**Kick-off: driverless parcel delivery vehicle**

Campuses and housing estates want parcels brought to the door without a courier waiting there. We will build a small self-driving electric vehicle with locked parcel compartments, and sell it through our dealers. Plan for 200 a year.

**Parcels**
- At least 18 compartments, each taking a parcel of 80 x 220 x 500 mm; 200 kg in all.
- People collect from the kerb. Compartment floors lie 600 to 1200 mm above the ground, and nothing lies more than 700 mm behind a door.
- Staff can get parcels out when the electronics have failed.

**Driving**
- 5 km/h, and slopes of 10° with full load.
- At most 1.9 m long, 1.8 m high and, running straight, 0.95 m wide.
- It turns round between walls 6 m apart.
- Paving is broken: empty, it keeps all wheels down when one drops into a 20 mm dip.
- Fully loaded, it stops within 1 m, also down 10° and also when power fails.
- Four hours of driving on the level per charge.
- Staff can take over by radio handset from 200 m.

**Handling and service**
- 145 kg empty, so that two people can push it up a van ramp.
- One person can free the brakes of a dead vehicle by hand, but cannot leave them freed.
- Outdoors all year, IP44.
- Dealers stock 135/70-10 tyres and 48 V chargers; use both.
- Some dealers will fit their own bodies, so ours must lift off whole.

**Money**
Works cost is to stay near €12,000, with no more than €30,000 for tooling. Processes and suppliers are open.

**Design reasoning**

## What 200 kg on a 10° slope asks for

The parts add up to about 165 kg, not the planned 145, so I size for 365 kg laden.

- **Climb:** 365 x 9.81 x sin 10° = 622 N, plus 53 N of rolling drag. On a 220 mm wheel radius, shared by two wheels, that is 74 N·m each.
- **Stop:** 5 km/h in 1 m takes 0.965 m/s², and the slope adds 1.70. That is 365 x 2.67 = 975 N at the tyres.
- **Dip:** the springs must push a wheel down when empty, yet carry the payload.

## One wall of narrow doors

| Layout | Result |
|---|---|
| Two banks back to back | 2 x 500 mm of parcel is already wider than 950 mm |
| Four rows of five, parcels flat | about as high, but four shelves, door frames and lock headers |
| **Two rows of ten, parcels on edge** | two of each; floors at 699 and 1067 mm |

Doors stand at 122 mm pitch. A back wall 600 mm behind their faces keeps parcels within reach. Each door shuts on foam against a frame with a 22 mm sill. A motor lock in the header catches its striker behind that frame. One sliding strip per row pulls all ten manual release pegs, 10 x 5 N, and is reached through a keyed hatch in the back.

## 77 N·m inside a ten-inch wheel

A 168 x 26 mm stator gives 20 N·m. Driving the wheel directly would need a stack of 26 x 77/20 = 100 mm, and the drum is 78 mm long. After gear losses, a 4:1 planetary set brings the wheel to 77 N·m rated and 154 peak. At 60 rpm the tyre runs at 1.38 m/s, or 5 km/h.

The wheel turns on a 6205 and a 6204 over a fixed hollow axle, which also carries the motor lead. The key that holds the axle in the trailing beam sees 77 N·m / 12.5 mm = 6.2 kN on 20 x 3 mm, or 103 MPa. Peak torque doubles that to 205, still under the S235 sleeve's 235.

## Turning between two walls

Castors would turn tighter. But two 440 mm tyres with only 30 mm of trail sweep about 1035 mm side by side, and leave no room between them for the suspension. I steer the front wheels by rack and pinion, 32° inside and 24° outside. The outer bumper corner then runs on a radius of about 2.5 m.

I allow 50 N·m at both kingpins together. At full lock the rack works on a lever of 46 mm at the inner wheel and 105 at the outer. With 25 N·m at each, it needs 25/0.046 + 25/0.105 = 780 N, or 14 N·m at the 18 mm pinion. That is just what the geared servo is rated for; its peak is 40. My allowance leaves nothing to spare, so the torque at a standstill, laden, has to be measured, and the gearbox ratio raised if it is higher.

When power fails, a bump could swing the front wheels before the vehicle stands. So the steering driver shorts the servo's windings when its supply drops, and the servo then brakes itself. I allow 1 kN from an edge, 68 mm beside the kingpin. On the 100 mm lever of straight running that is 680 N at the rack, or 12 N·m at the pinion. A servo that loses at most 20 W in its windings at 14 N·m yields to that torque at 20/14 = 1.43 rad/s. The wheel turns at 1.43 x 18/100 = 0.26 rad/s, or 15°/s: 1.5° in the 0.1 s that an edge takes. At full lock, on the 46 mm lever, it is 1.5 x (100/46)² = 7°. A spring brake would hold the wheels still, but needs a fourth release cable.

## Springs for an empty and a full vehicle

Wishbones in front and a trailing beam behind use the same type of damper.

- **Soft spring only, 27 N/mm:** the payload adds 490 N x 245/150 = 800 N at a rear damper, or 30 mm. Only 19 mm of bump travel exists.
- **Stiff spring only, 118 N/mm:** the empty load of 405 N squeezes it 3.4 mm, so it hangs loose for most of the 12 mm droop.
- **Both in one coil:** close turns work when empty and shut under load; open turns then carry. Empty, each front wheel can drop 19 mm below its normal place, and the rear pair as much together.

The beam does not roll, so the front takes all twist of the road.

## Brakes that need power to stay off

Motor braking dies with the supply. So a spring pushes a 14 mm tandem master cylinder, and an electric actuator holds it back through a clutch. About 350 N on 154 mm² gives 23 bar at four discs. Stop buttons, contact edges, radars and a watchdog all open one safety relay, which drops clutch and drives. Parking motors sit in the rear calipers.

A sprung lever on the tail draws three cables: (420 + 2 x 100) N x 24/160 = 93 N at the hand, plus friction. Let go, and the brakes return.

## A frame that can carry another body

Two steel rails, 25.4 x 38.1 x 1.5 mm, carry everything. The lockers' middle lies 104 mm toward the kerb, so 76% of the payload rests on the three kerb-side mounts: (152 + 25.5) x 9.81/3 = 580 N each. The rear one overhangs the damper by 295 mm: 171 N·m on 1.9 cm³ is 90 MPa. Jolts of twice the weight make that 180, against a yield of 235, and the rest is for the tail's own weight. But the damper fork is welded on right there: the weld's fatigue life is still to be calculated, and the rail needs a doubler if it falls short.

The body is a separate box on six M8 bolts, rubber pads and one connector.

## Processes for 200 a year

An injection mould for the 1.6 m corner frames would use up the tooling money. Vacuum forming needs one male tool per shape, and nearly everything else comes from saw, laser, brake, lathe and mill.

| Pieces | Material | Process | What it asks of the shape |
|---|---|---|---|
| Frame tubes | S235 | sawn, drilled, MIG welded | patterns for body, battery tray and control tub drilled after welding |
| Bulkheads, forks, brake channel | S235 | laser, brake | welded into the frame |
| Trailing beam | S235 | sawn, turned, welded | eyes and axle sleeves reamed in line afterwards |
| Wishbones, uprights, rack housing | 6061 | milled | shapes cut from plate or bar |
| Front hubs, motor covers | 6061 | turned | motor covers: spigot and bearing seat in one set-up |
| Spindles, motor axles | 42CrMo4 | turned | thread reliefs |
| Rack, pinion | C45 | turned; rack milled, pinion hobbed | pinion: hubs below the tooth root |
| Lockers, doors, skins, trays | 5052, mostly 0.6 to 1.9 mm | laser, brake | inner radius equal to thickness |
| Corner frames | ABS | vacuum formed | 3° draft, 5.5 mm radii |
| Control case, camera pod | ASA | printed | flat base |
| Cable seals, pads; lamp rings | EPDM; acrylic | laser | flat |

Bought: motors, gear sets, wheels, dampers, brakes, servo, locks, battery, electronics, sensors, bearings and fasteners.

## Power, leads and water

A 48 V, 20 Ah pack feeds the drives through a 60 A fuse, isolator and contactor. Most of the chassis electronics stand in two walled tubs between the rails; computer and modem sit inside the body's back. One loom hangs in a clip under a cross member, the other runs through grommets in the bulkheads, and leads and hoses have slack at each wheel. The antenna that receives the handset sits on the roof, clear of the metal body. Rain that passes the doors falls into a gutter and leaves through slots in the side.

## Building it and opening it up

1. Weld, drill and coat the frame.
2. Fit steering gear, front corners, trailing beam and hub motors.
3. Fit brake actuator, tubs and looms; then sides, nose and tail.
4. Build each locker row while it is open on top, join the rows, and close the body round them.
5. Bolt the body down from below, then fit battery and front wheels.

The battery comes down on its tray. With it out, four bolts release the control tub. Lifting the body off also starts with the battery, because its tray covers the two middle bolts. The main fuses lie behind a door in the tail.

## Against the brief

Three changes asked for below are not yet in the model that follows: the flank sensors, the lighter chassis and the cases for the body's boards and stop contacts all hold up its release.

| Target | Verdict |
|---|---|
| 18 compartments, 80 x 220 x 500 | Met: 20. The open door's flange leaves 92 mm, the lock bolt 251; depth 574 |
| Floor heights, reach | Met: 699 and 1067; 600 |
| Parcels out without electronics | Met: release strips behind a keyed hatch, which ten screws hold as well |
| 5 km/h; 10° with 200 kg | Not yet shown: 74 of 77 N·m, a thin margin on guessed rolling drag and gear loss, which must be measured; at 145 kg empty it would be 70. Long climbs to be tested hot |
| Size | Met: 1726 x 835 x 1617. At full lock the front tyres stand about 80 mm outside the sides, where they can catch a foot, and a bumper over them would be 835 + 2 x 80 = 995 mm wide. So each flank needs a sensor that opens the safety relay for a foot within 1 m of the front tyre along the side, because a stop may take that long. Its place has to be worked out: flush in the side, a radar like those at the ends, which sees 75° to each side, would find a foot 80 mm out only 80 x tan 75° = 300 mm along. False stops in narrow passages are to be tested |
| Turn in 6 m | Met: about 5 m |
| 20 mm dip, empty | To be tested; estimate 28 mm before a wheel lifts |
| Stop in 1 m | To be tested, also for the swing of the unpowered steering; estimate 0.7 m down 10° |
| Four hours | To be tested; 960 Wh at about 160 W is 6 h |
| Radio 200 m, IP44 | To be tested. IP44 is **missed** as drawn: the 8 mm drains in the body's floor let in the 1 mm wire of IP4X, so the bare lock and lamp boards, and the stop buttons' unrated contacts, need closed cases |
| 145 kg | **Missed:** about 165 kg, chassis 114 and body 51. Most skins are already 1.2 mm or less, so 20 kg must come mainly out of the chassis; where, and at what cost, has to be worked out. Until then the ramp takes three people, at 165/3 = 55 kg each instead of 145/2 = 72.5 |
| Brakes freed by hand | To be tested: 93 N plus the friction of three bent cables, which may call for a longer lever; the lever springs back. The shorted servo slows the steering but does not lock it, so it needs no release |
| Tyres, 48 V, removable body | Met. Computer, antenna and stop buttons leave with our body, so a dealer's own body must bring its own |
| Cost | Not costed: parts and labour are still to be added up against €12,000, and tools against €30,000. Tool-free sheet and tube work, vacuum forming and bought drive units serve it |

Large panels need their edges brushed by hand, which costs bench time.

design.py (build123d, millimetres) builds the pieces and their assembly, and ends with product, the parts list, where each made piece names the folder of its shop programs. Its other words: bodies: what moves as one, the first standing still; joins: how the copies of a body hold; joints: a tree, each at 0 in the pose drawn; stops: copies that meet at the end of a range; loops: pins that close a linkage; couples: gears, screws, belts and cables; rolls: how it runs on the floor; springs: their two ends; cables: drawn only; order: each copy with the way it comes from, and how far; show: about six seconds of the product at work; along: threaded on before the wire is fixed; slings: cloth or cord fast to two bodies; carries: the load of its use; yearly: how many are made in a year; spec: the ratings, loads, sizes and flows of such a product; drives: what moves each axis; tools: tool points with their payload. Part 1 of 6:

FILE: design.py
"""Driverless parcel carrier: a drive-by-wire chassis under a locker body. Front is -y, the doors are on the kerb side, -x."""
import functools
import math

from build123d import *


# ---- Envelope and stock ----
LENGTH, WIDTH, HEIGHT = 1726, 835, 1463
WHEELBASE, TRACK = 900, 686
TYRE_D, TYRE_W = 440, 134  # 135/70-10
AXLE_Z, FRONT_Y, REAR_Y = TYRE_D / 2, -WHEELBASE / 2, WHEELBASE / 2
RIGHT, LEFT = SIDES = (-1, 1)
FRONT, REAR = ENDS = (-1, 1)
LIGHT, THIN, DOOR_T, SKIN, PANEL, TRAY_T, CHANNEL_T, LUG_T, FORK_T, PLATE_T, TAPPED_T = 0.61, 0.76, 0.91, 1.21, 1.52, 1.9, 2.28, 3.04, 4.76, 6.35, 7.94  # sheet gauges
PITCH = {3: 0.5, 4: 0.7, 5: 0.8, 6: 1, 8: 1.25, 10: 1.5, 12: 1.75, 16: 2}
CLEAR = {3: 3.4, 4: 4.5, 5: 5.5, 6: 6.6, 8: 9, 10: 11, 12: 13.5}  # clearance holes
LOOSE = {5: 6.6, 6: 8, 8: 10}  # clearance holes against a pattern that is drilled in the welded frame
CLINCH_HOLE = 8.7  # M6
RIVET_NUTS, RIVET_NUT_RIM = {6: (9, 13, 15.5, 6.5), 8: (11, 16, 20.5, 8)}, 1.5  # hole, head, length, thread; height of the head
FOAM_T, FOAM_SEAT = 2.3, RIVET_NUT_RIM  # gaskets, free and squeezed
STANDOFF_HOLE, STANDOFF_H, RIVET_HOLE, SHEET_SCREW_PILOT, BOSS_PILOT = 4.2, 8, 4.1, 3.7, 2.3
TIGHT, ALLOY_TIGHT, SLIP = 0.02, 0.03, 0.05  # step of a fit, interference of a ball joint in aluminium, play of a pin
EDGE = 0.5  # lead-in of turned pieces
EDGE_BREAK = 0.25  # cut edges that hands meet are brushed, on pieces too large for the tumbler

# ---- Outer skin ----
SHELL_Y = 800  # half length over the green frames
SKIN_Y = 795  # half length over the black skins
CORE_X = 358  # half width of the black skins
FACE_X = WIDTH / 2 - SKIN  # inner face of the white panels, over the green frames and their bond
BOND, RIM_BED_W, LAP_BED = 2, 4, (1, 8)  # beds of elastic polyurethane on both faces of a green frame, which grows in the sun
FRAME_X = CORE_X + SKIN + BOND
FRAME_DEPTH = FACE_X - BOND - FRAME_X
FORMED_WALL, FORMED_R, FORMED_DRAFT = 1.9, 5.5, 3  # 2.5 mm ABS after drawing
LAP, SEAM = 14, 1  # lap of a white panel on its frame, gap between panels
WAIST_Z, BODY_Z = 580, 582
BODY_H, BODY_MID = HEIGHT - BODY_Z, (HEIGHT + BODY_Z) / 2
BODY_CORNER, PANEL_CORNER, PANEL_Y, PANEL_H = 110, 60, 756, 779
CHEEK_RIM = 20  # the cheeks reach this far behind the white panels
BODY_CHAMFER, BODY_LIP, FLANGE, RELIEF = 114, 162, 20, 1.5
FACE_H = BODY_H - 2 * (BODY_LIP + SEAM)
ANGLE_L, ANGLE_LEG, RIVET_IN, FLOOR_T = 1320, 13, 12, DOOR_T
FLOOR_DRAINS, DRAIN_D = (240, 1320), 8
SKIN_RIVETS_Y, FACE_RIVETS_Z = (-640, -384, -128, 128, 384, 640), (-220, 0, 220)
RING_X, RING_Z, RING_D, RING_BORE, RING_T = 262, 863, 106, 55, 3
RING_SLOT_R, RING_SLOT_W, RING_SLOT_ARC, LAMP_CARRIER_D = 40, 10, 128, 96  # light slots and board posts lie on one circle
CAMERA_TOP_W, CAMERA_LOW_W, CAMERA_Z0, CAMERA_Z1, CAMERA_PROUD, CAMERA_WALL = 220, 200, 1305, 1368, 16, 3
LENS_Z, LENS_D, LENS_L, CAMERA_SCREW_X = 1327, 18, 34, 75
SCANNER_Y, SCANNER_Z, SCANNER_W, SCANNER_H, SCANNER_DEEP = -661, 1325, 50, 43, 32
ARCH_Y, ARCH_DEPTH, ARCH_FOOT, ARCH_STUD_Y = -203, 125, 32, 38
ARCH_OUTSIDE = ((412, 0), (412, 87), (308, 154))  # half outline, from the roof up
ARCH_INSIDE = ((359, 0), (359, 83), (282, 119))
SILL_Z, CREASE_Z, SKIRT_Z, SILL_TUCK, CHASSIS_CORNER = 160, 225, 529, 36, 35
WHEEL_ARCH_R, LINER_W, SKIRT_TOE_X, SKIRT_SCREW_X = 268, 55, 328, 340
NOSE_CHAMFER, NOSE_TOP_Y, NOSE_LOW_Z, NOSE_FOOT_Z, NOSE_FOOT_X, NOSE_SCREWS_X = 52, 690, 177, 162, (260, 277), (-300, 0, 300)
NOSE_BROW = (4, 45)  # the band under the nose's chamfer: how far it leans back, and its height
NOSE_GAP, NOSE_PLAY = 1.5, 1.4  # beside the cheeks, and in the screw holes: room for the welded frame's scatter
GRILLE_X, GRILLE_Z, GRILLE_W, GRILLE_H, GRILLE_SLOT, GRILLE_PITCH = -245, 325, 163, 109, 2, 6
GRILLE_T = 1.2  # half a wave of the radar behind it
SPEAKER_X, SPEAKER_W, SPEAKER_CUT, SPEAKER_PITCH = -284, 78, 70, 63
RADAR_X, RADAR_Z, RADAR, RADAR_FACE, RADAR_PITCH = -203, 341, (64, 56, 15), (56, 48), 70  # in nose and tail
TRIM_T, STRIPE_Z0, STRIPE_Z1 = PANEL, 335, 372
STRIPE_UPPER_X, STRIPE_LOWER_X = (-153, 0), (-79, 8)  # where each edge of the stripe starts to rise, and where it levels
BUTTON_D, BUTTON_UP = 19, 54  # power button, up the nose's chamfer
TAIL_SOCKETS = {"Charge socket": (110, 24), "Accessory socket": (0, 22), "Isolator": (-110, 22)}  # x and hole
TAIL_SOCKET_Z, FUSE_DOOR_Z, FUSE_DOOR, FUSE_DOOR_LAP = 330, 450, (260, 110), 20
BUMPER_Z, BUMPER_W, RAIL_H, RAIL_DEEP, RAIL_WALL, RAIL_SLOT, EDGE_H = 211, 824, 36, 28, 2.5, 14, 22
BUMPER_BOLTS_X, BUMPER_LEAD_X, LEAD_BUSH_D, LEAD_BUSH_L, BUMPER_SPACER = (-260, -100, 100, 260), 40, 9, 43, 7
BUMPER_Y = SKIN_Y + BUMPER_SPACER + RIVET_NUT_RIM
HATCH_Z, HATCH_W, HATCH_H, HATCH_LAP, HATCH_SEAL = 1010, 300, 240, 36, 9  # service hatch in the back
KEY_LOCK_X, KEY_LOCK_D, KEY_LOCK_FLATS, KEY_LOCK_L, KEY_LOCK_HEAD, KEY_PLUG_D, KEY_SQUARE = 123, 19, 16, 16, (23, 2.5), 12, 6  # two cam locks in the hatch
CAM_L, CAM_W, CAM_T, CAM_GRIP = 35, 16, 2, PANEL + FOAM_SEAT + SKIN + 0.4  # their cranked cams turn behind the back panel
HATCH_CONTACT, HATCH_CONTACT_OFF = (29, 14, 7), 10  # reed contact and magnet, to each side of the opening's upper edge
STOP_X, STOP_Z, STOP_HOLE, REAR_LENS_Z, COMPUTER_Z = 265, 1190, 22.3, 1250, 794
TRUNK_AT, TRUNK_D, ANTENNA_AT, ANTENNA_D = (60, 660), 20, (0, 630), 19

# ---- Lockers ----
ROWS_Z, COLUMNS, CELL, FIELD_Y = (699, 1067), 10, 122, -580  # floor of each row; the first divider
DIVIDERS_Y = [FIELD_Y + k * CELL for k in range(COLUMNS + 1)]
CELLS_Y = [y + CELL / 2 for y in DIVIDERS_Y[:-1]]
FIELD_MID, SHELF_L = FIELD_Y + COLUMNS * CELL / 2, COLUMNS * CELL + 40
OPENING_H, HEADER_SEEN, HEADER_H, WINDOW_PAST = 292, 24, 31, 6
SHELF_T, SHELF_FLANGE, DRAIN_L, DRAIN_W, DRAIN_DOWN = DOOR_T, 35, 104, 5, 21
SILL_DRAIN_X, SILL_DRAIN_L, GUTTER_FLOOR = -387, 70, -DRAIN_DOWN - DRAIN_W / 2  # a slot under each door leads to the gutter
DIVIDER_H, DIVIDER_TOPS = (ROWS_Z[1] - ROWS_Z[0] - SHELF_T, 321), (20, 14)  # height and top flange in the lower and upper row
WELD_FLANGE, BACK_X, SHELF_WINDOW = 14, 196, (152, 285)  # the back wall stands an arm's length from the doors
LOCATORS_Z, LOCATOR_H, LOCATOR_OUT, LOCATOR_SLOT = (70, 250), 20, 5, (1.3, 20.4)  # tabs at both ends of a divider
ROW_FLANGE, ROW_RIVET_X, ROW_RIVET_HOLE, ROW_RIVET_HEAD = 44, 230, 6, 12  # the rows are riveted in the open, behind the back wall, through wide holes in the shelf
DOOR_X, DOOR_W, DOOR_DEEP, DOOR_GAP, DOOR_PLAY = -404, 116, 20, 2.6, 2  # the end play covers four coats, 0.3, and the scatter of bends and welds, 0.8
HINGE_SHORT = 1.2  # the flange at the hinge goes deeper into the foam as the door swings, so it is shorter
GASKET_T, GASKET_SEAT, MULLION_W, UPSTAND, LINTEL, RAIL_TAB = 6, 4.2, 15, 22, 10, 20  # the doors shut on foam, against a frame
RIB_Y, RIB_W, RIB_DEEP, RIB_FOOT, RIB_SHORT = -85, 28, 14, 7, 3  # hat section inside a door, from its hinge pin
PIN_D, PIN_IN, PIN_HOLE, PIN_PAST = 4, 7, 4.3, 7  # hinge pins
DOOR_BUSH_D, DOOR_BUSH_L, DOOR_BUSH_RIM, DOOR_LIFT = 5.5, 15, 9.5, 0.75  # a door stands on its bush's flange, and the shank is the spring's arbor
DOOR_H = OPENING_H - 2 * DOOR_LIFT - DOOR_PLAY
E_CLIP, E_GROOVE_W, HINGE_PIN_L, HINGE_PIN_PLAY = (3.2, 7, 0.6), 0.7, 308, 0.6  # DIN 6799: groove, outside, thickness
E_CLIPS_Z = (DOOR_BUSH_L + E_CLIP[2] / 2, OPENING_H - DOOR_PLAY - DOOR_BUSH_L - HINGE_PIN_PLAY - E_CLIP[2] / 2)  # one lies on the lower bush, and one under the upper
STOP_PIN_OUT, PIN_HEAD, PIN_HEAD_H = 12.5, 8, 1.5  # the upright rod between two doors
PIN_X, JAMB_X, DOOR_FRAME_X = DOOR_X + PIN_IN, DOOR_X - 0.5, DOOR_X + DOOR_DEEP + GASKET_SEAT
PINS_Y = [y - THIN / 2 - DOOR_GAP - PIN_IN for y in DIVIDERS_Y[1:]]
PIN_TO_CELL, PIN_L = CELLS_Y[0] - PINS_Y[0], OPENING_H + SKIN + PIN_PAST
PIN_HOLES = [*((PIN_X, y - FIELD_MID) for y in PINS_Y), *((PIN_X - STOP_PIN_OUT, y - FIELD_MID) for y in DIVIDERS_Y[1:])]
KICK_Y, KICK_H, KICK_UP, VENT_W, VENT_H = (-17, -106), 18, 3, 8, 12  # the strip ends short of the stop pin
DOOR_OPEN = math.degrees(math.atan2(DIVIDERS_Y[1] - PINS_Y[0], STOP_PIN_OUT) + math.acos((PIN_IN + PIN_D / 2) / math.hypot(DIVIDERS_Y[1] - PINS_Y[0], STOP_PIN_OUT)))
SPRING_WIRE, SPRING_R, SPRING_COILS, SPRING_PITCH, SPRING_LEG, SPRING_WIND = 1, 3.5, 9, 1.05, 25, 105  # ejector spring
LOCK_W, LOCK_DEEP, LOCK_H, LOCK_NOSE, LOCK_SCREW_Y, LOCK_SCREW_Z = 70, 53, 22, 10, 29, 8
LOCK_SOCKET = (30, 12, 10)  # a recess in the lock's corner for plug and lead, which so pass the window with it
# A strip behind the header pulls the release pegs of a whole row. It is reached through the hatch only, and clamped there
STRIP_Z, STRIP_H, STRIP_PLAY, STRIP_STROKE, STRIP_STUD_Y, STRIP_GRIP, PEG_D, PEG_BLOCK = 16, 7, 0.3, 6, SHELF_L / 2 + 20, (35, 25, 20), 3, 6
BOLT_X, BOLT_W, BOLT_T, BOLT_OUT, BOLT_BEVEL, BOLT_STROKE = -370, 12, 10, 20, 9, 7  # behind the door frame, where no card reaches it
STRIKER_Z, STRIKER_W, STRIKER_LEG, STRIKER_END, BOLT_PLAY = 279, 24, 24, 5, (0.2, 1.5)  # play at the catching face and at the others
BEARER_L, BEARER_FLANGE, BEARER_H = 1350, 36, ROWS_Z[0] - SHELF_T - BODY_Z - FLOOR_T
MOUNTS_Y, MOUNT_HOLE, PAD_L, PAD_W, FOOT_GAP, FOOT_H = (-650, 0, 650), RIVET_NUTS[8][0] + 0.2, 56, 25, 25, 36
CROSS_WEB_GAP, CROSS_WEB_FLANGE, CROSS_WEB_HOLE, CROSS_WEB_PITCH = 3, 16, 50, 105  # a cross web at each pair of mounts; water drains under it

# ---- Chassis frame ----
TUBE, TUBE_WALL, TUBE_R, DEEP_TUBE, DEEP_WALL, ARM_TUBE, ARM_WALL, BRACE_TUBE = 25.4, 1.2, 2.4, 38.1, 1.5, 50.8, 3, 12.7
TUBE_CORNER = {TUBE_WALL: TUBE_R, DEEP_WALL: TUBE_R, ARM_WALL: 4.8}  # outside radius of a box tube, by its wall
DECK_Z, LOW_Z, RAIL_X, BAY_Y, END_Y = 577, 162, 200, 160, 715
RAIL_LOW_Z, CROSS_X, BEAM_Y = DECK_Z - DEEP_TUBE, CORE_X - LUG_T, SKIN_Y - SKIN - TUBE / 2
STRUT_RISE = DECK_Z - TUBE - BUMPER_Z - TUBE / 2
STRUT_LEAN = math.degrees(math.atan2(BEAM_Y - END_Y - 1, STRUT_RISE))
STRUT_Y, STRUT_Z, NOSE_TOP = (END_Y + BEAM_Y) / 2, DECK_Z - TUBE - STRUT_RISE / 2, DECK_Z + RIVET_NUT_RIM + SKIN
BRACE_LEAN, KNEE_Y, STRUT_SLOPE = 45, 545, math.tan(math.radians(STRUT_LEAN))  # a knee brace leaves the rail at KNEE_Y
BRACE_X, KNEE_Z = RAIL_X + (TUBE + BRACE_TUBE) / 2, RAIL_LOW_Z + BRACE_TUBE  # the braces lap on the outside, clear of the body's bolts
KNEE_RUN = (STRUT_Y + (STRUT_Z - KNEE_Z) * STRUT_SLOPE - KNEE_Y) / (1 - STRUT_SLOPE)
TAB_L, TAB_HOLE = 50, 11  # a side module's screws float by 2.5 each way, under large washers
RAIL_SLEEVE_D, BEAM_SLEEVE_D, WELD_PLAY = 14.8, 10, 0.2
PIVOT_L, SHIM = 140.2, (8.4, 20, 1)  # each pivot has a shim at both ends, chosen for the gap as welded
BULKHEAD_GAP, BULKHEAD_X, BULKHEAD_Z0, BULKHEAD_WAIST_Z, BULKHEAD_CHORD, WEB_X, WEB_RIM = PIVOT_L + 2 * SHIM[2], 88, 133, 325, 40, 53, 30
BULKHEADS_Y = [FRONT_Y + end * (BULKHEAD_GAP + LUG_T) / 2 for end in ENDS]
SPINE_L = -BAY_Y - TUBE / 2 - BULKHEADS_Y[1] - LUG_T / 2
BELLY_X, BELLY_SCREWS_X, BELLY_FLANGE, BELLY_Z = 315, (-280, 0, 280), 25, LOW_Z - RIVET_NUT_RIM
GROMMET, GROMMET_Z = (20, 15, 25, 2), RAIL_LOW_Z - BULKHEAD_CHORD / 2  # hole, bore, flange, its thickness
CLIPS = {5: 11.5, 25: 18}  # P-clips: bore, and its distance from the screw
CLIP_BAND, CLIP_WALL, CLIP_W, CLIP_LINING_W, CLIP_LEGS, CLIP_HOLE = 0.8, 2.3, 12, 14.4, 1.8, 5.3
LOOM_D, PIPE_CLIP, PIPE_X, TRAY_CLIP_Y = 25, 5, 125, -110
RAIL_CLIPS_Y = {LEFT: (-130, 130), RIGHT: (-310, -130, 130, 400)}  # outside the rails: the rear brake pipe, and the brake's release cable
BATTERY, BATTERY_EAR, BATTERY_EAR_T, BATTERY_SCREWS = (340, 235, 128), 24, 3, (364, 150)  # 1 kWh; let down on its tray, it slides out under the skirts
TRAY_Z, TRAY_L, TRAY_WALL, TRAYS_Y, TRAY_SCREW_Y, TRAY_SCREW_Z = 430, 280, 55, (0, 545), 70, DECK_Z - DEEP_TUBE / 2
TRAY_BOLT_Y, TRAY_EAR, TRAY_EAR_Z, TRAY_NOTCH = 100, 10, RAIL_LOW_Z - RIVET_NUT_RIM - SKIN, (60, 15)  # the control tray hangs under the rails
# Cased units: tray (2 is the back panel, 3 the outside of the power tray's rear wall, behind the fuse door), x, y, length, width, height
UNITS = {"Motor driver": (1, (-92, 92), -85, 150, 100, 45), "Contactor": (1, (-110,), 50, 110, 45, 45), "Fuse holder": (3, (52,), TRAY_WALL / 2, 84, 30, 30),
         "Converter": (1, (105,), 50, 110, 75, 35), "Steering driver": (0, (112,), -80, 100, 70, 30), "Modem": (2, (170,), COMPUTER_Z - BODY_MID, 100, 70, 28),
         "Radio receiver": (0, (-130,), 90, 60, 40, 20), "Safety relay": (0, (-20,), 90, 110, 45, 40), "Fuse box": (3, (-52,), TRAY_WALL / 2, 96, 50, 35),
         "Brake buffer": (0, (112,), -5, 100, 50, 30), "Computer": (2, (0,), COMPUTER_Z - BODY_MID, 160, 84, 45)}
UNIT_SCREW_IN, SOCKET_H, SOCKET_IN, FUSE_LID = 10, 6, 9, 14
CASE_AT, CASE_L, CASE_W, CASE_H, CASE_WALL, CASE_POST, CASE_STAND, CASE_PORT = (-70, -42), 170, 120, 38, 2.4, 9, 8, 9
CASE_SCREWS, CASE_PORTS_X = (CASE_L - CASE_POST - 1, CASE_W - CASE_POST - 1), [17 * k for k in range(-3, 4)]
BOARD_T, BOARD_HOLE = 1.6, 3.2
CONTROL_BOARD, CONTROL_HOLES = (140, 90), [(x * 65, y * 40) for x in ENDS for y in ENDS]
# Plugs of the control board: a row along each long edge, opposite the notches of its case
CONTROL_PLUGS = {name: (x, end * 37) for end, names in zip(ENDS, (("radio", "speaker", "brake", "button", "front pressure", "modem", "steering"),
                 ("right parking", "safety", "supply", "drive bus", "rear pressure", "trunk", "left parking"))) for x, name in zip(CASE_PORTS_X, names)}
LEAD_D = {**dict.fromkeys(CONTROL_PLUGS, 4), **dict.fromkeys(("radio", "speaker", "button", "front pressure", "rear pressure"), 3), "supply": 6, "trunk": 7}
COMB_T, COMB_H, COMB_SLIT, COMB_GRIP, PORT_DOWN, LID_STOP_D = 3, 20, 0.6, 0.85, 8.5, 6
LID = (CASE_L + 2 * COMB_T, CASE_W + 2 * COMB_T, 5)
LOCK_BOARD, LOCK_HOLES = (200, 120), [(x * u, y * v) for u, v in ((95, 55), (40, 28)) for x in ENDS for y in ENDS]
LOCK_PLUGS = [(15.5 * (k - (COLUMNS - 1) / 2), row * 52) for row in (-1, 1) for k in range(COLUMNS)]
BODY_PLUGS = {"trunk": (92, -16), "left lamp": (92, 16), "scanner": (-92, 16), "right lamp": (-92, -16), "hatch": (-92, -1)}
LAMP_PLUG = (0, -26)
LAMP_BOARD_D, LAMP_BOARD_BORE = 94, 40

# ---- Front suspension and steering ----
KINGPIN_X, PIVOT_X, DAMPER_X = 275, 70, RAIL_X
WISHBONE_L, WISHBONE_T, WISHBONE_EYE, WISHBONE_TIP, WISHBONE_CHEEK = KINGPIN_X - PIVOT_X, 22, 22, 20, 23.5
WISHBONE_SLOT, WISHBONE_BRIDGE = 56, 14
CLAMP_BUSH_PROUD = 0.5  # a bush slides in one cheek, so that the damper's bolt clamps the sleeve without bending the wishbone
BUSH_BORE, BUSH_D, BUSH_L, BUSH_RIM, BUSH_RIM_T = 12, 14, 12, 20, 1
WISHBONE_Y = PIVOT_L / 2 - BUSH_RIM_T - 0.1
BALL_BORE, BALL_D, BALL_W, BALL_RING_D, BALL_RING_W, BALL_SHOULDER, BALL_SPACER = 12, 22, 15, 26, 9, 24, 11  # GEG12 spherical plain bearing
# The kingpin screws are tightened to 60 N m, 27 kN: 330 MPa between ball and hardened spacer, 90 MPa under its flange on the upright.
SPACER_NOSE, SPACER_FLANGE, SPACER_FLANGE_T = 18, 24, 3
UPRIGHT_T, UPRIGHT_H, UPRIGHT_BACK, DOWEL_Y, DOWEL_D, DOWEL_L = 25, 104, 30, 20, 10, 24
LOWER_Z = AXLE_Z - UPRIGHT_H / 2 - BALL_SPACER - BALL_W / 2
UPPER_Z = AXLE_Z + UPRIGHT_H / 2 + PLATE_T + BALL_SPACER + BALL_W / 2
STEER_IN, STEER_BACK, STEER_ARM_R = 35, 100, (18, 13)  # Ackermann trapezoid: 32 degrees inside, 24 outside
ROD_END_W, ROD_END_H, ROD_END_THREAD = 14, 43, 20  # female rod end M10
ROD_END_SPACER = (10.2, 14, 3)  # one on each face of the ball, so that eye and shank tilt clear of the steering arm and the screw's head
RACK_Y, RACK_Z = FRONT_Y + STEER_BACK, AXLE_Z + UPRIGHT_H / 2 - ROD_END_SPACER[2] - ROD_END_W / 2
RACK_D, RACK_L, RACK_GAPS, RACK_PITCH_LINE, RACK_STOP = 20, 171, 19, 8, 45
INNER_JOINT_X = 100
TIE_ROD_L = KINGPIN_X - STEER_IN - INNER_JOINT_X
MODULE, PINION_TEETH, BACKLASH, PINION_FACE, PINION_HUB, PINION_L = 2, 18, 0.15, 20, 28, 36
PINION_R, PINION_SCREW_Z = MODULE * PINION_TEETH / 2, 29
PINION_Y = RACK_PITCH_LINE + PINION_R  # behind the rack
HOUSING_W, HOUSING_Y0, HOUSING_Y1, HOUSING_Z0, HOUSING_Z1 = 74, BULKHEADS_Y[1] + LUG_T / 2 - RACK_Y, 58, -25, 32
HOUSING_BORE, HOUSING_FLOOR, HOUSING_SCREWS = 42, -12, [(x, z) for x in (-28, 28) for z in (-16, 20)]
RACK_BUSH_D, RACK_BUSH_L, RACK_BUSH_RIM, RACK_BUSH_RIM_T = 23, 21.5, 30, 1.5
SERVO_FLANGE, SERVO_SCREWS, SERVO_SHAFT, SERVO_KEY = 60, 49.5, 14, 5
SENSOR_NOSE, SENSOR_REACH, SENSOR_SCREW_X = 12, 11, 27
GAITER_L, GAITER_D, GAITER_FOLDS, GAITER_WALL = 130, (36, 44), 10, 1.5
SEAT_D, SEAT_L, SEAT_FLOOR, SEAT_GROOVE, CUFF_D, CUFF_L, TIE_W, TIE_T = 36, 14, 2, 34, 38, 8, 4.8, 1.3  # the gaiter's large end
DAMPER_L, DAMPER_EYE, DAMPER_W, DAMPER_SEAT, COIL_D, COIL_WIRE = 220, 24, 25, 45, 48, 7
# Dual-rate spring: its close turns push the wheel down into a dip, and shut under the payload, which the open turns carry
COIL_CLOSE_TURNS, COIL_OPEN_TURNS, COIL_END_TURNS, COIL_GAP = 10, 3, 1, 0.1
COIL_L, COIL_FREE = DAMPER_L - 2 * DAMPER_SEAT, 145  # it still presses on both seats at full droop
DAMPER_BUMP, DAMPER_DROOP, CLEVIS_W, PIVOT_HOLE = 19, 12, 25.4, 8.3  # drawn empty; the full load takes 7 of the bump in front, 8 behind
DAMPER_TOP_Z, CLEVIS_L = UPPER_Z + DAMPER_L, 34

# ---- Wheels and brakes; lengths run outward from the wheel's middle plane ----
RIM_D, RIM_W, RIM_LIP_D, RIM_LIP_T, SPOKES = 254, 113, 285, 5.5, 5  # 10 x 4.5 rim
TREAD_GROOVES, GROOVE_W, GROOVE_DEEP, SHOULDER_BLOCKS = (-39, -13, 13, 39), 6, 5, 40
BEARINGS = {6204: (20, 47, 14, 28.6), 6205: (25, 52, 15, 33.6), 6805: (25, 37, 7, 28.8)}  # bore, outside, width, inner ring
# A wheel's outer rings turn under the load: they are pressed into the aluminium (P7) with retaining compound, and stay tight at 75 C.
# Its inner rings stand still, and slide onto their journals; one ring of each motor floats.
HOT_TIGHT, JOURNAL_PLAY, END_PLAY = 0.035, 0.01, 0.5
UPRIGHT_U = KINGPIN_X + UPRIGHT_T / 2 - TRACK / 2  # outer face of the upright
DISC_D, DISC_T, DISC_BORE, DISC_PCD, DISC_SCREWS, DISC_BOSS = 160, 4, 56, 70, 5, 84
CALIPER_REACH, CALIPER_EAR_T, CALIPER_EARS = 23, 9, [(58, -38), (58, 38)]  # from the ears' far face to the disc
FRONT_DISC_U, REAR_DISC_U = UPRIGHT_U + CALIPER_REACH, -63
HUB_FACE_U, HUB_END_U, HUB_FLANGE_D, HUB_FLANGE_T, HUB_BARREL, HUB_PILOT, WHEEL_PCD = 26, 34, 92, 16, 60, 54, 76
HUB_OUTER_U = 5  # outer bearing
SPINDLE_D, SPINDLE_COLLAR, SPINDLE_THREAD, AXLE_WASHER = 20, 28, 16, (17, 28, 2.5)
# Geared hub motor
ROTOR_U, ROTOR_BORE, ROTOR_D = (-30, 48), 204, 224  # the wheel's drum
STACK_U, STATOR_D, AIR_GAP, BACK_IRON_BORE, BELL_D = (24, 50), 168, 0.8, 176, 184
BELL_U, BELL_WEB, BELL_SEAT, BELL_FLATS, BELL_TIGHT = (13.5, 19.5), 3, 43, 41, 0.015  # the rotor's hub on the sun
GEAR_MODULE, SUN_TEETH, RING_TEETH, PLANETS, GEAR_U, MESH_GAP = 1.25, 36, 144, 3, (1, 11), 0.3  # the carrier stands and the ring drives; teeth are left out
SUN_D, RING_GEAR_D, GEAR_RATIO = GEAR_MODULE * SUN_TEETH, GEAR_MODULE * RING_TEETH, RING_TEETH / SUN_TEETH
RING_PCD, RING_SCREWS, RING_SEAT, RING_SEAT_T, SUN_BEARING_U = 194, 6, 184, 10, 2.5
COVER_D, COVER_U, COVER_SPIGOT, COVER_PCD, COVER_SCREWS, COVER_HOLLOW, COVER_WEB = ROTOR_D, (-38, 63), 6, 213, 8, 190, 4.5
COVER_STEP_D, COVER_SEAT_U, COVER_CHAMFER = 202, -34, 4
COVER_HUB, O_RING_CORD, O_GROOVE_W, O_GROOVE_DEEP = 62, 2, 2.65, 1.55
INNER_BEARING_U, OUTER_BEARING_U, SEAL_D, SEAL_BORE, SEAL_W = -48, 42, 47, 30, 7
SHAFT_D, SHAFT_BORE, SHAFT_COLLAR, SHAFT_SHOULDER, SHAFT_THREAD, SHAFT_PITCH = 25, 13, 33, 28, 20, 1.5
CARRIER_BORE, CARRIER_U, STATOR_BORE, STATOR_U = 30, (-31, 0), 24, (17, 37)
KEY_W, KEY_H, KEY_L, STATOR_KEY_L, KEY_DEEP = 8, 7, 28, 16, 4  # DIN 6885 A
LEAD_SLOT, LEAD_U = (29, 22, 10), 36  # the slot for the motor's lead, opposite the keys: middle, length, width; where the lead runs out to the winding
AXLE_PLUG = (8, 14.2, 20)  # bore, outside before fitting, length
# Trailing beam
SWING_Y, SWING_EYE_D, SWING_EYE_L, SWING_NOSE, SWING_TAIL, SWING_BEAM_Y, REAR_DAMPER_Y = 205, 22, 40, 20, 30, 400, 355
SWING_GAP, SWING_FORK_H = SWING_EYE_L + 2 * BUSH_RIM_T + 0.2, 50
SLEEVE_D, SLEEVE_U = 38, (RAIL_X - 18 - TRACK / 2, REAR_DISC_U - CALIPER_REACH + CALIPER_EAR_T + TAPPED_T + 3)
SHAFT_U0, AXLE_KEY_U, CARRIER_KEY_U, STATOR_KEY_U = SLEEVE_U[0] - 30, SLEEVE_U[0] + 32, sum(CARRIER_U) / 2, STATOR_U[1] - 1 - STATOR_KEY_L / 2
# Brake actuator
BRAKE_Y, BRAKE_Z, BRAKE_L, BRAKE_W, BRAKE_FLANGE = BULKHEADS_Y[0] - LUG_T / 2 - 45, 450, 380, 90, 25
BRAKE_AXIS, BRAKE_STROKE, ACTUATOR_X, ACTUATOR_L, MASTER_X, MASTER_L = 22, 18, -114, 140, 105, 130
BRAKE_COIL, BRAKE_COLLAR = (28, 3.5, 12), 4
BRAKE_SCREWS = {"Brake actuator": (ACTUATOR_X, 100), "Master cylinder": (MASTER_X, 70)}  # middle and pitch along the channel
BRAKE_SIDE, FRONT_TEE_AT, REAR_TEE_AT = 12, (110, -26), (0, 20)
# Brake release on the tail. A pull of 110 N draws three cables by 18: the actuator's rod against its spring, 420 N, and the release of each parking motor, 100 N.
RELEASE_AT, RELEASE_W, RELEASE_ARM, RELEASE_L, RELEASE_SWING = (-168, 420), 28, 24, 160, 50
RELEASE_NECK, RELEASE_SCREWS, RELEASE_BOSS, RELEASE_BAR, RELEASE_PIN = (20, 25), (-40, 92), 14, 12, 6
BOWDEN_D, BOWDEN_BEND, BOWDEN_BOSS = 5, 9, (10, 12)  # sheath, its bends in diameters, and the boss that takes its end


# ================================================================ sketches and cutters

UP, DOWN = (Align.CENTER, Align.CENTER, Align.MIN), (Align.CENTER, Align.CENTER, Align.MAX)


def at(origin, z_dir=(0, 0, 1), x_dir=None):
    """A place whose z axis points along z_dir."""
    return Location(Plane(origin, x_dir=x_dir or ((0, 1, 0) if z_dir[0] else (1, 0, 0)), z_dir=z_dir))


def polar(radius, count, start=0):
    return [(radius * math.cos(math.radians(start + 360 * k / count)), radius * math.sin(math.radians(start + 360 * k / count))) for k in range(count)]


def corners(length, width):
    return [(x * length / 2, y * width / 2) for x in (-1, 1) for y in (-1, 1)]


def mirrored(half):
    """A half outline (x, y[, radius]) followed by its mirror across x = 0."""
    return [*half, *((-p[0], *p[1:]) for p in reversed(half))]


def outline(points):
    """A face through the corners (x, y), or (x, y, radius) where one is rounded."""
    spots, runs = [Vector(p[0], p[1]) for p in points], []
    for k, point in enumerate(points):
        here, radius = spots[k], point[2] if len(point) > 2 else 0
        back, on = (spots[k - 1] - here).normalized(), (spots[(k + 1) % len(spots)] - here).normalized()
        half = math.radians(back.get_angle(on)) / 2
        reach = radius / math.tan(half) if radius else 0
        runs.append((here + back * reach, here + (back + on).normalized() * (radius / math.sin(half) - radius) if radius else None, here + on * reach))
    edges = []
    for (start, crown, end), following in zip(runs, runs[1:] + runs[:1]):
        if crown is not None:
            edges.append(Edge.make_three_point_arc(start, crown, end))
        if (following[0] - end).length > 1e-6:
            edges.append(Edge.make_line(end, following[0]))
    face = Face(Wire(edges))
    return face if face.normal_at().Z > 0 else -face


def folded(points, t):
    """Section of a folded sheet: one face runs through points, the metal lies on its left, and the inner radius is t unless a point names one."""
    spots = [Vector(p[0], p[1]) for p in points]
    ways = [(b - a).normalized() for a, b in zip(spots, spots[1:])]
    near, far = [], []
    for k, spot in enumerate(spots):
        before, after = ways[max(k - 1, 0)], ways[min(k, len(ways) - 1)]
        across = spot + Vector(-before.Y - after.Y, before.X + after.X) * (t / (1 + before.dot(after)))
        inner, turn = points[k][2] if len(points[k]) > 2 else t, before.cross(after).Z
        radii = (0, 0) if abs(turn) < 1e-9 else (inner + t, inner) if turn > 0 else (inner, inner + t)
        near.append((spot.X, spot.Y, radii[0]))
        far.append((across.X, across.Y, radii[1]))
    return outline(near + far[::-1])


def channel(width, depth, t):
    """Section of a channel whose back lies on y = 0 and whose legs point to -y."""
    return folded([(width / 2, -depth), (width / 2, 0), (-width / 2, 0), (-width / 2, -depth)], t)


def cut_edges(panel):
    """Both edges of each cut in a sheet. Round holes, which fasteners and fittings fill, are left out."""
    sides = {}
    for face in panel.faces():
        for edge in face.edges():
            sides.setdefault(edge, []).append(face)
    smooth = {edge for edge, faces in sides.items() if faces[0].normal_at(edge @ 0.5).dot(faces[-1].normal_at(edge @ 0.5)) > 0.999}
    skins = list(panel.faces().sort_by(SortBy.AREA)[-2:])
    for face in skins:  # on round the bends
        skins += {other for edge in face.edges() if edge in smooth for other in sides[edge]} - set(skins)
    return [edge for edge, faces in sides.items() if edge not in smooth and not edge.is_closed and any(face in skins for face in faces)]


def brushed(blank):
    """A panel that hands meet, with its cut edges broken."""
    with BuildPart() as panel:
        add(blank)
        chamfer(cut_edges(panel.part), EDGE_BREAK)
    return panel.part


def stepped(start, *steps, inside=False):
    """Points (r, z) along a row of (diameter, end[, chamfer at its start, at its end]); corners that stand out get a lead-in."""
    sign, points = -1 if inside else 1, []
    for k, (d, end, *edges) in enumerate(steps):
        first, last = edges or (EDGE, EDGE)
        rise, fall = (sign * (d - steps[j][0]) / 2 if 0 <= j < len(steps) else math.inf for j in (k - 1, k + 1))
        first, last = (max(min(edge, 0.6 * step), 0) if d else 0 for edge, step in ((first, rise), (last, fall)))
        points += [(d / 2 - sign * first, start), (d / 2, start + first)] if first else [(d / 2, start)]
        points += [(d / 2, end - last), (d / 2 - sign * last, end)] if last else [(d / 2, end)]
        start = end
    return points


def half_section(outside, inside=None):
    """The face that is revolved about z."""
    return Plane.XZ * outline(outside + (inside or [(0, outside[0][1]), (0, outside[-1][1])])[::-1])


def drill_depth(d, thread):
    return thread + 3 * PITCH[d]


def blind(d, depth):
    """Cutter of a drilled hole that runs down from z = 0."""
    with BuildPart() as cutter:
        revolve(half_section([(0, -depth - 0.3 * d), (d / 2, -depth), (d / 2, 0)], [(0, 0)]), Axis.Z)
    return cutter.part


def tap_drill(d):
    return round(d - PITCH[d] + 0.01, 1)


def tapped(d, thread):
    """Cutter of a blind tapped hole that runs down from z = 0."""
    with BuildPart() as cutter:
        add(blind(tap_drill(d), drill_depth(d, thread)))
        Cylinder(d / 2, thread, align=DOWN)
    return cutter.part


def box_section(w, h, wall):
    with BuildSketch() as section:
        RectangleRounded(w, h, TUBE_CORNER[wall])
        RectangleRounded(w - 2 * wall, h - 2 * wall, TUBE_CORNER[wall] - wall, mode=Mode.SUBTRACT)
    return section.sketch


def tube(w, h, wall, length, holes=()):
    """Box tube along x, w across y and h high, with holes (mouth, direction, diameter, depth)."""
    with BuildPart() as piece:
        extrude(Plane.YZ * box_section(w, h, wall), length / 2, both=True)
        for mouth, way, d, depth in holes:
            with Locations(at(mouth, way)):
                Cylinder(d / 2, depth, align=UP, mode=Mode.SUBTRACT)
    return piece.part


def mitred(w, h, wall, length, start, end):
    """Box tube along x whose ends are sawn at these angles."""
    cuts = [(way * length / 2 + side * w * math.tan(math.radians(angle)), side * w) for way, side, angle in ((-1, -1, start), (1, -1, end), (1, 1, end), (-1, 1, start))]
    with BuildPart() as piece:
        extrude(Plane.YZ * box_section(w, h, wall), length / 2 + 2 * w, both=True)
        extrude(outline(cuts), h, both=True, mode=Mode.INTERSECT)
    return piece.part


def ring(d, bore, length, edge=EDGE):
    """Outside and inside of a plain sleeve."""
    return stepped(0, (d, length, edge, edge)), stepped(0, (bore, length, edge, edge), inside=True)


def turned(section):
    with BuildPart() as piece:
        revolve(half_section(*section), Axis.Z)
    return piece.part


# ================================================================ chassis frame: welded steel

ONE_WALL = 6  # drill depth that opens the near wall only
RAIL = (TUBE, DEEP_TUBE, DEEP_WALL, 2 * END_Y - TUBE)  # width, height, wall, length
CROSS = (TUBE, TUBE, TUBE_WALL, 2 * CROSS_X)
TIE = (TUBE, TUBE, TUBE_WALL, 2 * RAIL_X - TUBE)
POST = (TUBE, TUBE, DEEP_WALL, RAIL_LOW_Z - LOW_Z - TUBE)
SPINE = (TUBE, TUBE, TUBE_WALL, SPINE_L)
STRUT = (TUBE, TUBE, TUBE_WALL, STRUT_RISE / math.cos(math.radians(STRUT_LEAN)), STRUT_LEAN, STRUT_LEAN)  # and both mitres
BAY_BRACE = (BRACE_TUBE, BRACE_TUBE, TUBE_WALL, 2 * BAY_Y / math.cos(math.radians(BRACE_LEAN)))
KNEE_BRACE = (BRACE_TUBE, BRACE_TUBE, TUBE_WALL, KNEE_RUN / math.cos(math.radians(BRACE_LEAN)))
# The holes for the power tray and the clips run through both walls, so that one rail serves either side.
RAIL_HOLES = [*(((y, 0, DEEP_TUBE / 2), (0, 0, -1), RAIL_SLEEVE_D + WELD_PLAY, DEEP_TUBE) for y in MOUNTS_Y),
              *(((y, TUBE / 2, 0), (0, -1, 0), SHEET_SCREW_PILOT, TUBE) for y in (*RAIL_CLIPS_Y[RIGHT], *(TRAYS_Y[1] + end * TRAY_SCREW_Y for end in ENDS)))]
RAIL_NUT_HOLES = [((TRAYS_Y[0] + end * TRAY_BOLT_Y, 0, -DEEP_TUBE / 2), (0, 0, 1), RIVET_NUTS[6][0], ONE_WALL) for end in ENDS]
END_CROSS_HOLES = [((x, 0, TUBE / 2), (0, 0, -1), RIVET_NUTS[6][0], ONE_WALL) for x in NOSE_SCREWS_X]
TIE_HOLES = [((CLIPS[LOOM_D], 0, -TUBE / 2), (0, 0, 1), SHEET_SCREW_PILOT, ONE_WALL)]
LOW_CROSS_HOLES = [*(((x, 0, -TUBE / 2), (0, 0, 1), RIVET_NUTS[6][0], ONE_WALL) for x in BELLY_SCREWS_X),
                   *(((s * SKIRT_SCREW_X, 0, -TUBE / 2), (0, 0, 1), SHEET_SCREW_PILOT, ONE_WALL) for s in SIDES)]
BUMPER_HOLES = {**dict.fromkeys(BUMPER_BOLTS_X, CLEAR[6]), BUMPER_LEAD_X: LEAD_BUSH_D}
BEAM_HOLES = [((x, -TUBE / 2, 0), (0, 1, 0), BEAM_SLEEVE_D + WELD_PLAY if x in BUMPER_BOLTS_X else d, TUBE) for x, d in BUMPER_HOLES.items()]
# Sleeves keep the bolts from crushing the tubes; those in the rails reach up to the body's rivet nuts, and are drilled out after welding.
RAIL_SLEEVE_L = BODY_Z - RIVET_NUT_RIM - RAIL_LOW_Z
RAIL_SLEEVE = ring(RAIL_SLEEVE_D, CLEAR[6], RAIL_SLEEVE_L, 0.3)
BEAM_SLEEVE = ring(BEAM_SLEEVE_D, CLEAR[6], TUBE, 0.3)


def make_frame_rail():
    return tube(*RAIL, RAIL_HOLES + RAIL_NUT_HOLES)


def make_end_cross_tube():
    return tube(*CROSS, END_CROSS_HOLES)


def make_low_cross_tube():
    return tube(*CROSS, LOW_CROSS_HOLES)


def make_bumper_beam():
    return tube(*CROSS, BEAM_HOLES)


def make_rail_sleeve():
    with BuildPart() as sleeve:
        revolve(half_section(*RAIL_SLEEVE), Axis.Z)
        Hole(LOOSE[8] / 2)
    return sleeve.part


def make_beam_sleeve():
    return turned(BEAM_SLEEVE)


def make_rail_tie():
    return tube(*TIE, TIE_HOLES)


def make_bay_post():
    return tube(*POST)


def make_spine():
    return tube(*SPINE)


def make_end_strut():
    """Leans from the end cross tube out to the bumper beam."""
    return mitred(*STRUT)


def make_knee_brace():
    """Props an end strut against the rail."""
    return tube(*KNEE_BRACE)


def make_bay_brace():
    """Takes the wheels' pull and braking up to the rail; the belly tray ties the feet of the posts."""
    return tube(*BAY_BRACE)


def make_end_tab():
    """Caps a cross tube and carries a side module."""
    with BuildPart() as tab:
        extrude(outline(mirrored([(TUBE / 2, -TUBE / 2, TUBE_R), (TUBE / 2, TAB_L - TUBE / 2, 6)])), LUG_T)
        with Locations((0, TUBE)):
            Hole(TAB_HOLE / 2)
    return tab.part


def bulkhead_blank():
    """One of the two plates that carry the wishbone pins; x across, y up from the floor."""
    top_x, window_z = RAIL_X + TUBE / 2, (BULKHEAD_WAIST_Z + 15, RAIL_LOW_Z - BULKHEAD_CHORD)
    with BuildPart() as plate:
        with BuildSketch():
            add(outline(mirrored([(BULKHEAD_X, BULKHEAD_Z0, 15), (BULKHEAD_X, BULKHEAD_WAIST_Z, 40), (top_x, window_z[1], 10), (top_x, RAIL_LOW_Z)])))
            add(outline(mirrored([(BULKHEAD_X - 32, window_z[0], 15), (top_x - 42, window_z[1], 15)])), mode=Mode.SUBTRACT)
            with Locations((0, AXLE_Z - 6)):
                SlotOverall(2 * WEB_X - 30, 30, mode=Mode.SUBTRACT)
            with Locations((0, GROMMET_Z)):
                Circle(GROMMET[0] / 2, mode=Mode.SUBTRACT)
        extrude(amount=LUG_T / 2, both=True)
        with Locations([(s * PIVOT_X, z) for s in SIDES for z in (LOWER_Z, UPPER_Z)]):
            Hole(PIVOT_HOLE / 2)
        with Locations([(x, RACK_Z + z) for x, z in HOUSING_SCREWS]):
            Hole(CLEAR[6] / 2)
    return plate.part


def make_bulkhead():
    return brushed(bulkhead_blank())


def make_bulkhead_web():
    """Two of these make a box of the bulkheads, close beside the wishbone pins."""
    height = BULKHEAD_WAIST_Z - BULKHEAD_Z0 - 2 * LUG_T
    with BuildPart() as web:
        with BuildSketch():
            Rectangle(BULKHEAD_GAP, height)
            SlotOverall(height - 2 * WEB_RIM, BULKHEAD_GAP - 2 * WEB_RIM, rotation=90, mode=Mode.SUBTRACT)
        extrude(amount=TRAY_T / 2, both=True)
    return web.part


def clevis(gap, reach, width, t, nose):
    """A bent fork: its back on z = 0, its pin along x, reach below; the cheeks run on by nose."""
    with BuildPart() as fork:
        extrude(Plane.XZ * channel(gap + 2 * t, reach + nose, t), width / 2, both=True)
        fillet(fork.edges().filter_by(Axis.X).group_by(Axis.Z)[0], round(width / 4))
        with Locations(at((0, 0, -reach), (1, 0, 0))):
            Hole(PIVOT_HOLE / 2)
    return fork.part


def make_damper_fork():
    return clevis(CLEVIS_W, RAIL_LOW_Z - DAMPER_TOP_Z, TUBE, LUG_T, TUBE / 2)


def make_swing_fork():
    return clevis(SWING_GAP + 2 * SHIM[2], SWING_Y - BAY_Y - TUBE / 2, SWING_FORK_H, FORK_T, CLEVIS_L / 2)

def make_brake_channel():
    with BuildPart() as bed:
        extrude(Plane.YZ * channel(BRAKE_W, BRAKE_FLANGE, CHANNEL_T), BRAKE_L / 2, both=True)
        with Locations([(x + end * pitch / 2, BRAKE_SIDE) for x, pitch in BRAKE_SCREWS.values() for end in ENDS] + [FRONT_TEE_AT]):
            Hole(CLEAR[6] / 2)
    return bed.part


def belly_tray_blank():
    """Hangs under the battery bay; its top face is z = 0."""
    with BuildPart() as tray:
        extrude(Plane.XZ * folded([(BELLY_X, BELLY_FLANGE), (BELLY_X, 0), (-BELLY_X, 0), (-BELLY_X, BELLY_FLANGE)], TRAY_T), BAY_Y - TUBE, both=True)
        with Locations((0, 0, 0)):
            Box(2 * (BELLY_X - 2 * TRAY_T) - 12, 2 * BAY_Y + TUBE, TRAY_T, align=DOWN)
        with Locations([(x, end * BAY_Y) for x in BELLY_SCREWS_X for end in ENDS]):
            Hole(LOOSE[6] / 2)
        with GridLocations(*BATTERY_SCREWS, 2, 2):
            Hole(CLINCH_HOLE / 2)
        with GridLocations(2 * BELLY_X - 140, 0, 2, 1):
            Hole(6)  # drains
    return tray.part


def make_belly_tray():
    return brushed(belly_tray_blank())


def unit_screws(name):
    """The tapped feet of a cased unit, about its own middle: four on the large ones, two on the others."""
    length, width = (size - 2 * UNIT_SCREW_IN for size in UNITS[name][3:5])
    return corners(length, width) if width > 60 else [(-length / 2, -width / 2), (length / 2, width / 2)]


def unit_holes(index):
    return [(x + u, unit[2] + v) for name, unit in UNITS.items() if unit[0] == index for x in unit[1] for u, v in unit_screws(name)]


TRAY_X, FUSE_WALL = RAIL_X - TUBE / 2, at((0, TRAY_L / 2, 0), (0, 1, 0), (-1, 0, 0))


def hung_tray(index, side, holes):
    """An equipment tub between the rails, walled all round against the wheels' spray; its underside is z = 0, and side is the section of one flank."""
    y, corner = TRAY_L / 2, 2 * SKIN + 0.3
    with BuildPart() as tray:
        extrude(Plane.XZ * folded(mirrored([*side, (-TRAY_X, 0)]), SKIN), y - corner, both=True)
        extrude(Plane.YZ * folded([(-y, TRAY_WALL), (-y, 0), (y, 0), (y, TRAY_WALL)], SKIN), TRAY_X - corner, both=True)
        with Locations(unit_holes(index)):
            Hole(CLEAR[4] / 2)
        with GridLocations(2 * (TRAY_X - 12), 2 * (y - 12), 2, 2):
            Hole(DRAIN_D / 2)
        for spot, d in holes:
            with Locations(spot):
                Hole(d / 2)
    return tray.part


def make_control_tray():
    """With the battery out and four bolts undone from below, it comes down into the bay."""
    ear = TRAY_EAR_Z - TRAY_Z
    with BuildPart() as tray:
        add(hung_tray(0, [(-RAIL_X - TRAY_EAR, ear), (-TRAY_X, ear)], [((CASE_AT[0] + u, CASE_AT[1] + v), CLEAR[3]) for u, v in corners(*CASE_SCREWS)]))
        with GridLocations(2 * RAIL_X, 2 * TRAY_BOLT_Y, 2, 2):
            Hole(LOOSE[6] / 2)
        with BuildSketch(Plane.YZ):  # round the body's middle bolts
            with Locations((0, ear)):
                RectangleRounded(TRAY_NOTCH[0], 2 * TRAY_NOTCH[1], 5)
        extrude(amount=2 * RAIL_X, both=True, mode=Mode.SUBTRACT)
    return tray.part


def make_power_tray():
    with BuildPart() as tray:
        add(hung_tray(1, [(-TRAY_X, TRAY_SCREW_Z - TRAY_Z + 12)], [(REAR_TEE_AT, CLEAR[6]), ((CLIPS[PIPE_CLIP], TRAY_CLIP_Y), CLEAR[4])]))
        with Locations([at((0, end * TRAY_SCREW_Y, TRAY_SCREW_Z - TRAY_Z), (1, 0, 0)) for end in ENDS]):
            Hole(LOOSE[5] / 2)
        with Locations([FUSE_WALL * Pos(x, y) for x, y in unit_holes(3)]):
            Hole(CLEAR[4] / 2, 5)
    return tray.part


def make_control_case():
    with BuildPart() as case:
        with BuildSketch():
            RectangleRounded(CASE_L, CASE_W, 5)
        extrude(amount=CASE_H)
        with BuildSketch(Plane.XY.offset(CASE_WALL)):
            RectangleRounded(CASE_L - 2 * CASE_WALL, CASE_W - 2 * CASE_WALL, 2.5)
            with GridLocations(*CASE_SCREWS, 2, 2):
                Circle(CASE_POST / 2 + 0.5, mode=Mode.SUBTRACT)
        extrude(amount=CASE_H, mode=Mode.SUBTRACT)
        with Locations(CONTROL_HOLES):
            Cylinder(3.5, CASE_STAND + CASE_WALL, align=UP)
        with Locations([(x, y, CASE_H) for x, y in corners(*CASE_SCREWS)]):
            Cylinder(LID_STOP_D / 2, FOAM_SEAT, align=UP)  # the lid's stops
        with Locations([at((x, y, z), (0, 0, way)) for x, y in corners(*CASE_SCREWS) for z, way in ((0, 1), (CASE_H + FOAM_SEAT, -1))]):
            Cylinder(BOSS_PILOT / 2, 10, align=UP, mode=Mode.SUBTRACT)
        with Locations([(x, y, CASE_WALL + CASE_STAND) for x, y in CONTROL_HOLES]):
            Cylinder(BOSS_PILOT / 2, CASE_STAND + 0.8, align=DOWN, mode=Mode.SUBTRACT)
        with BuildSketch(Plane.XZ):  # the looms drop into these notches, and the lid shuts them
            with Locations([(x, CASE_H) for x in CASE_PORTS_X]):
                SlotOverall(2 * CASE_PORT + 8, CASE_PORT, rotation=90)
        extrude(amount=CASE_W, both=True, mode=Mode.SUBTRACT)
    return case.part


def cable_seal(end):
    """Covers one row of the case's notches, from its rim down; each lead is pushed through a slit into a hole that grips it."""
    leads = [(x, LEAD_D[name]) for name, (x, y) in CONTROL_PLUGS.items() if y * end > 0]
    with BuildPart() as seal:
        with BuildSketch():
            RectangleRounded(2 * (CASE_PORTS_X[-1] + CASE_PORT + 2), COMB_H, 1, align=(Align.CENTER, Align.MAX))
            for x, d in leads:
                with Locations((-end * x, -PORT_DOWN)):
                    Circle(COMB_GRIP * d / 2, mode=Mode.SUBTRACT)
                    Rectangle(COMB_SLIT, COMB_H, align=(Align.CENTER, Align.MIN), mode=Mode.SUBTRACT)
        extrude(amount=COMB_T)
    return seal.part


def make_front_cable_seal():
    return cable_seal(FRONT)


def make_rear_cable_seal():
    return cable_seal(REAR)


def make_control_lid():
    with BuildPart() as lid:
        with BuildSketch():
            RectangleRounded(*LID)
        extrude(amount=PANEL)
        with GridLocations(*CASE_SCREWS, 2, 2):
            Hole(CLEAR[3] / 2)
    return lid.part


def make_lid_gasket():
    with BuildPart() as gasket:
        with BuildSketch():
            RectangleRounded(*LID)
            RectangleRounded(CASE_L - CASE_POST, CASE_W - CASE_POST, 2 * CASE_POST + 2, mode=Mode.SUBTRACT)
            with GridLocations(*CASE_SCREWS, 2, 2):
                Circle(LID_STOP_D / 2 + 0.2, mode=Mode.SUBTRACT)
        extrude(amount=FOAM_T)
    return gasket.part


def bare_board(size, holes):
    with BuildPart() as board:
        with BuildSketch():
            RectangleRounded(*size, 3)
            with Locations(holes):
                Circle(BOARD_HOLE / 2, mode=Mode.SUBTRACT)
        extrude(amount=BOARD_T)
    return board.part


def make_control_board():
    return bare_board(CONTROL_BOARD, CONTROL_HOLES)


def make_lock_board():
    return bare_board(LOCK_BOARD, LOCK_HOLES)


def make_lamp_board():
    with BuildPart() as board:
        with BuildSketch():
            Circle(LAMP_BOARD_D / 2)
            Circle(LAMP_BOARD_BORE / 2, mode=Mode.SUBTRACT)
            with PolarLocations(RING_SLOT_R, 2):
                Circle(BOARD_HOLE / 2, mode=Mode.SUBTRACT)
        extrude(amount=BOARD_T)
    return board.part


# ================================================================ front suspension and steering

DAMPER_ARM, BALL_SEAT = DAMPER_X - PIVOT_X, BALL_RING_D - ALLOY_TIGHT
BALL_THREAD, PIVOT_THREAD, DOWEL_DEEP = 29, 19, DOWEL_L - PLATE_T + 2


def wishbone_outline():
    eye, crotch = WISHBONE_EYE / 2, DAMPER_ARM - WISHBONE_SLOT / 2 - WISHBONE_BRIDGE
    half = [(crotch, 16, 10), (eye + 1, WISHBONE_Y - WISHBONE_EYE, 30), (-eye, WISHBONE_Y - WISHBONE_EYE, 3), (-eye, WISHBONE_Y, 1),
            (eye + 6, WISHBONE_Y, 12), (DAMPER_ARM - 24, WISHBONE_CHEEK, 30), (DAMPER_ARM + 24, WISHBONE_CHEEK, 30), (WISHBONE_L + WISHBONE_TIP, WISHBONE_TIP - 1, WISHBONE_TIP - 1)]
    return outline(half + [(x, -y, r) for x, y, r in reversed(half)])


def make_wishbone():
    """Pivots about y; the ball joint's seat opens toward +z."""
    with BuildPart() as arm:
        extrude(wishbone_outline(), WISHBONE_T / 2, both=True)
        with Locations((WISHBONE_L, 0, -BALL_RING_W / 2)):
            Hole(BALL_SHOULDER / 2)
            Cylinder(BALL_SEAT / 2, WISHBONE_T, align=UP, mode=Mode.SUBTRACT)
        with BuildSketch():  # for the damper's eye
            with Locations((DAMPER_ARM, DAMPER_SLOT_Y)):
                SlotOverall(WISHBONE_SLOT, CLEVIS_W)
        extrude(amount=WISHBONE_T, both=True, mode=Mode.SUBTRACT)
        with Locations(at((0, 0, 0), (0, 1, 0))):
            Hole(BUSH_D / 2)
        chamfer(arm.edges().filter_by(GeomType.CIRCLE).filter_by(lambda e: abs(abs(e.arc_center.Y) - WISHBONE_Y) < 0.01 and abs(e.radius - BUSH_D / 2) < 0.01), EDGE)
        with Locations(at((DAMPER_ARM, 0, 0), (0, 1, 0))):
            Hole(PIVOT_HOLE / 2)
            Cylinder(BUSH_D / 2, WISHBONE_CHEEK, align=UP, mode=Mode.SUBTRACT)
        chamfer(arm.edges().filter_by(GeomType.CIRCLE).group_by(Axis.Z)[-1].filter_by(lambda e: abs(e.radius - BALL_SEAT / 2) < 0.01), EDGE)
    return arm.part


PIVOT_PIN = (stepped(0, (BUSH_BORE - SLIP, PIVOT_L)), None)
BALL_SLEEVE = (stepped(0, (SPACER_FLANGE, SPACER_FLANGE_T, 0.3, 0.3), (SPACER_NOSE, BALL_SPACER, 0, 0.3)), stepped(0, (BALL_BORE + 0.2, BALL_SPACER, 0.3, 0.1), inside=True))
CLAMP_BUSH_L = WISHBONE_CHEEK + CLAMP_BUSH_PROUD - DAMPER_W / 2
CLAMP_BUSH = ring(BUSH_D - SLIP, PIVOT_HOLE, CLAMP_BUSH_L, 0.3)
DAMPER_SLOT_Y = (CLEVIS_W - DAMPER_W) / 2  # the damper's sleeve lies on the solid cheek


def make_pivot_pin():
    with BuildPart() as pin:
        revolve(half_section(*PIVOT_PIN), Axis.Z)
        with Locations(at((0, 0, PIVOT_L)), at((0, 0, 0), (0, 0, -1))):
            add(tapped(8, PIVOT_THREAD), mode=Mode.SUBTRACT)
    return pin.part


def make_ball_spacer():
    return turned(BALL_SLEEVE)


def make_clamp_bush():
    return turned(CLAMP_BUSH)


def upright_outline():
    (ear_x, ear_y), top = CALIPER_EARS[1], UPRIGHT_H / 2
    half = [(-UPRIGHT_BACK, top, 3), (ear_x + 11, top, 11), (ear_x + 11, ear_y - 11, 9), (24, ear_y - 11, 12)]
    return outline(half + [(x, -y, r) for x, y, r in reversed(half)])


def make_upright():
    """x points forward and z outward; it is symmetric about y = 0, so one upright serves both sides."""
    with BuildPart() as upright:
        extrude(upright_outline(), UPRIGHT_T / 2, both=True)
        Hole(SPINDLE_D / 2)
        chamfer(upright.edges().filter_by(GeomType.CIRCLE).filter_by(lambda e: abs(e.radius - SPINDLE_D / 2) < 0.01).sort_by(Axis.Z)[-1], EDGE)
        with Locations(CALIPER_EARS):
            Hole(CLEAR[8] / 2)
        for end in ENDS:
            with Locations(at((0, end * UPRIGHT_H / 2, 0), (0, end, 0))):
                add(tapped(12, BALL_THREAD), mode=Mode.SUBTRACT)
                with Locations((-DOWEL_Y, 0)):
                    add(blind(DOWEL_D, DOWEL_DEEP), mode=Mode.SUBTRACT)
    return upright.part
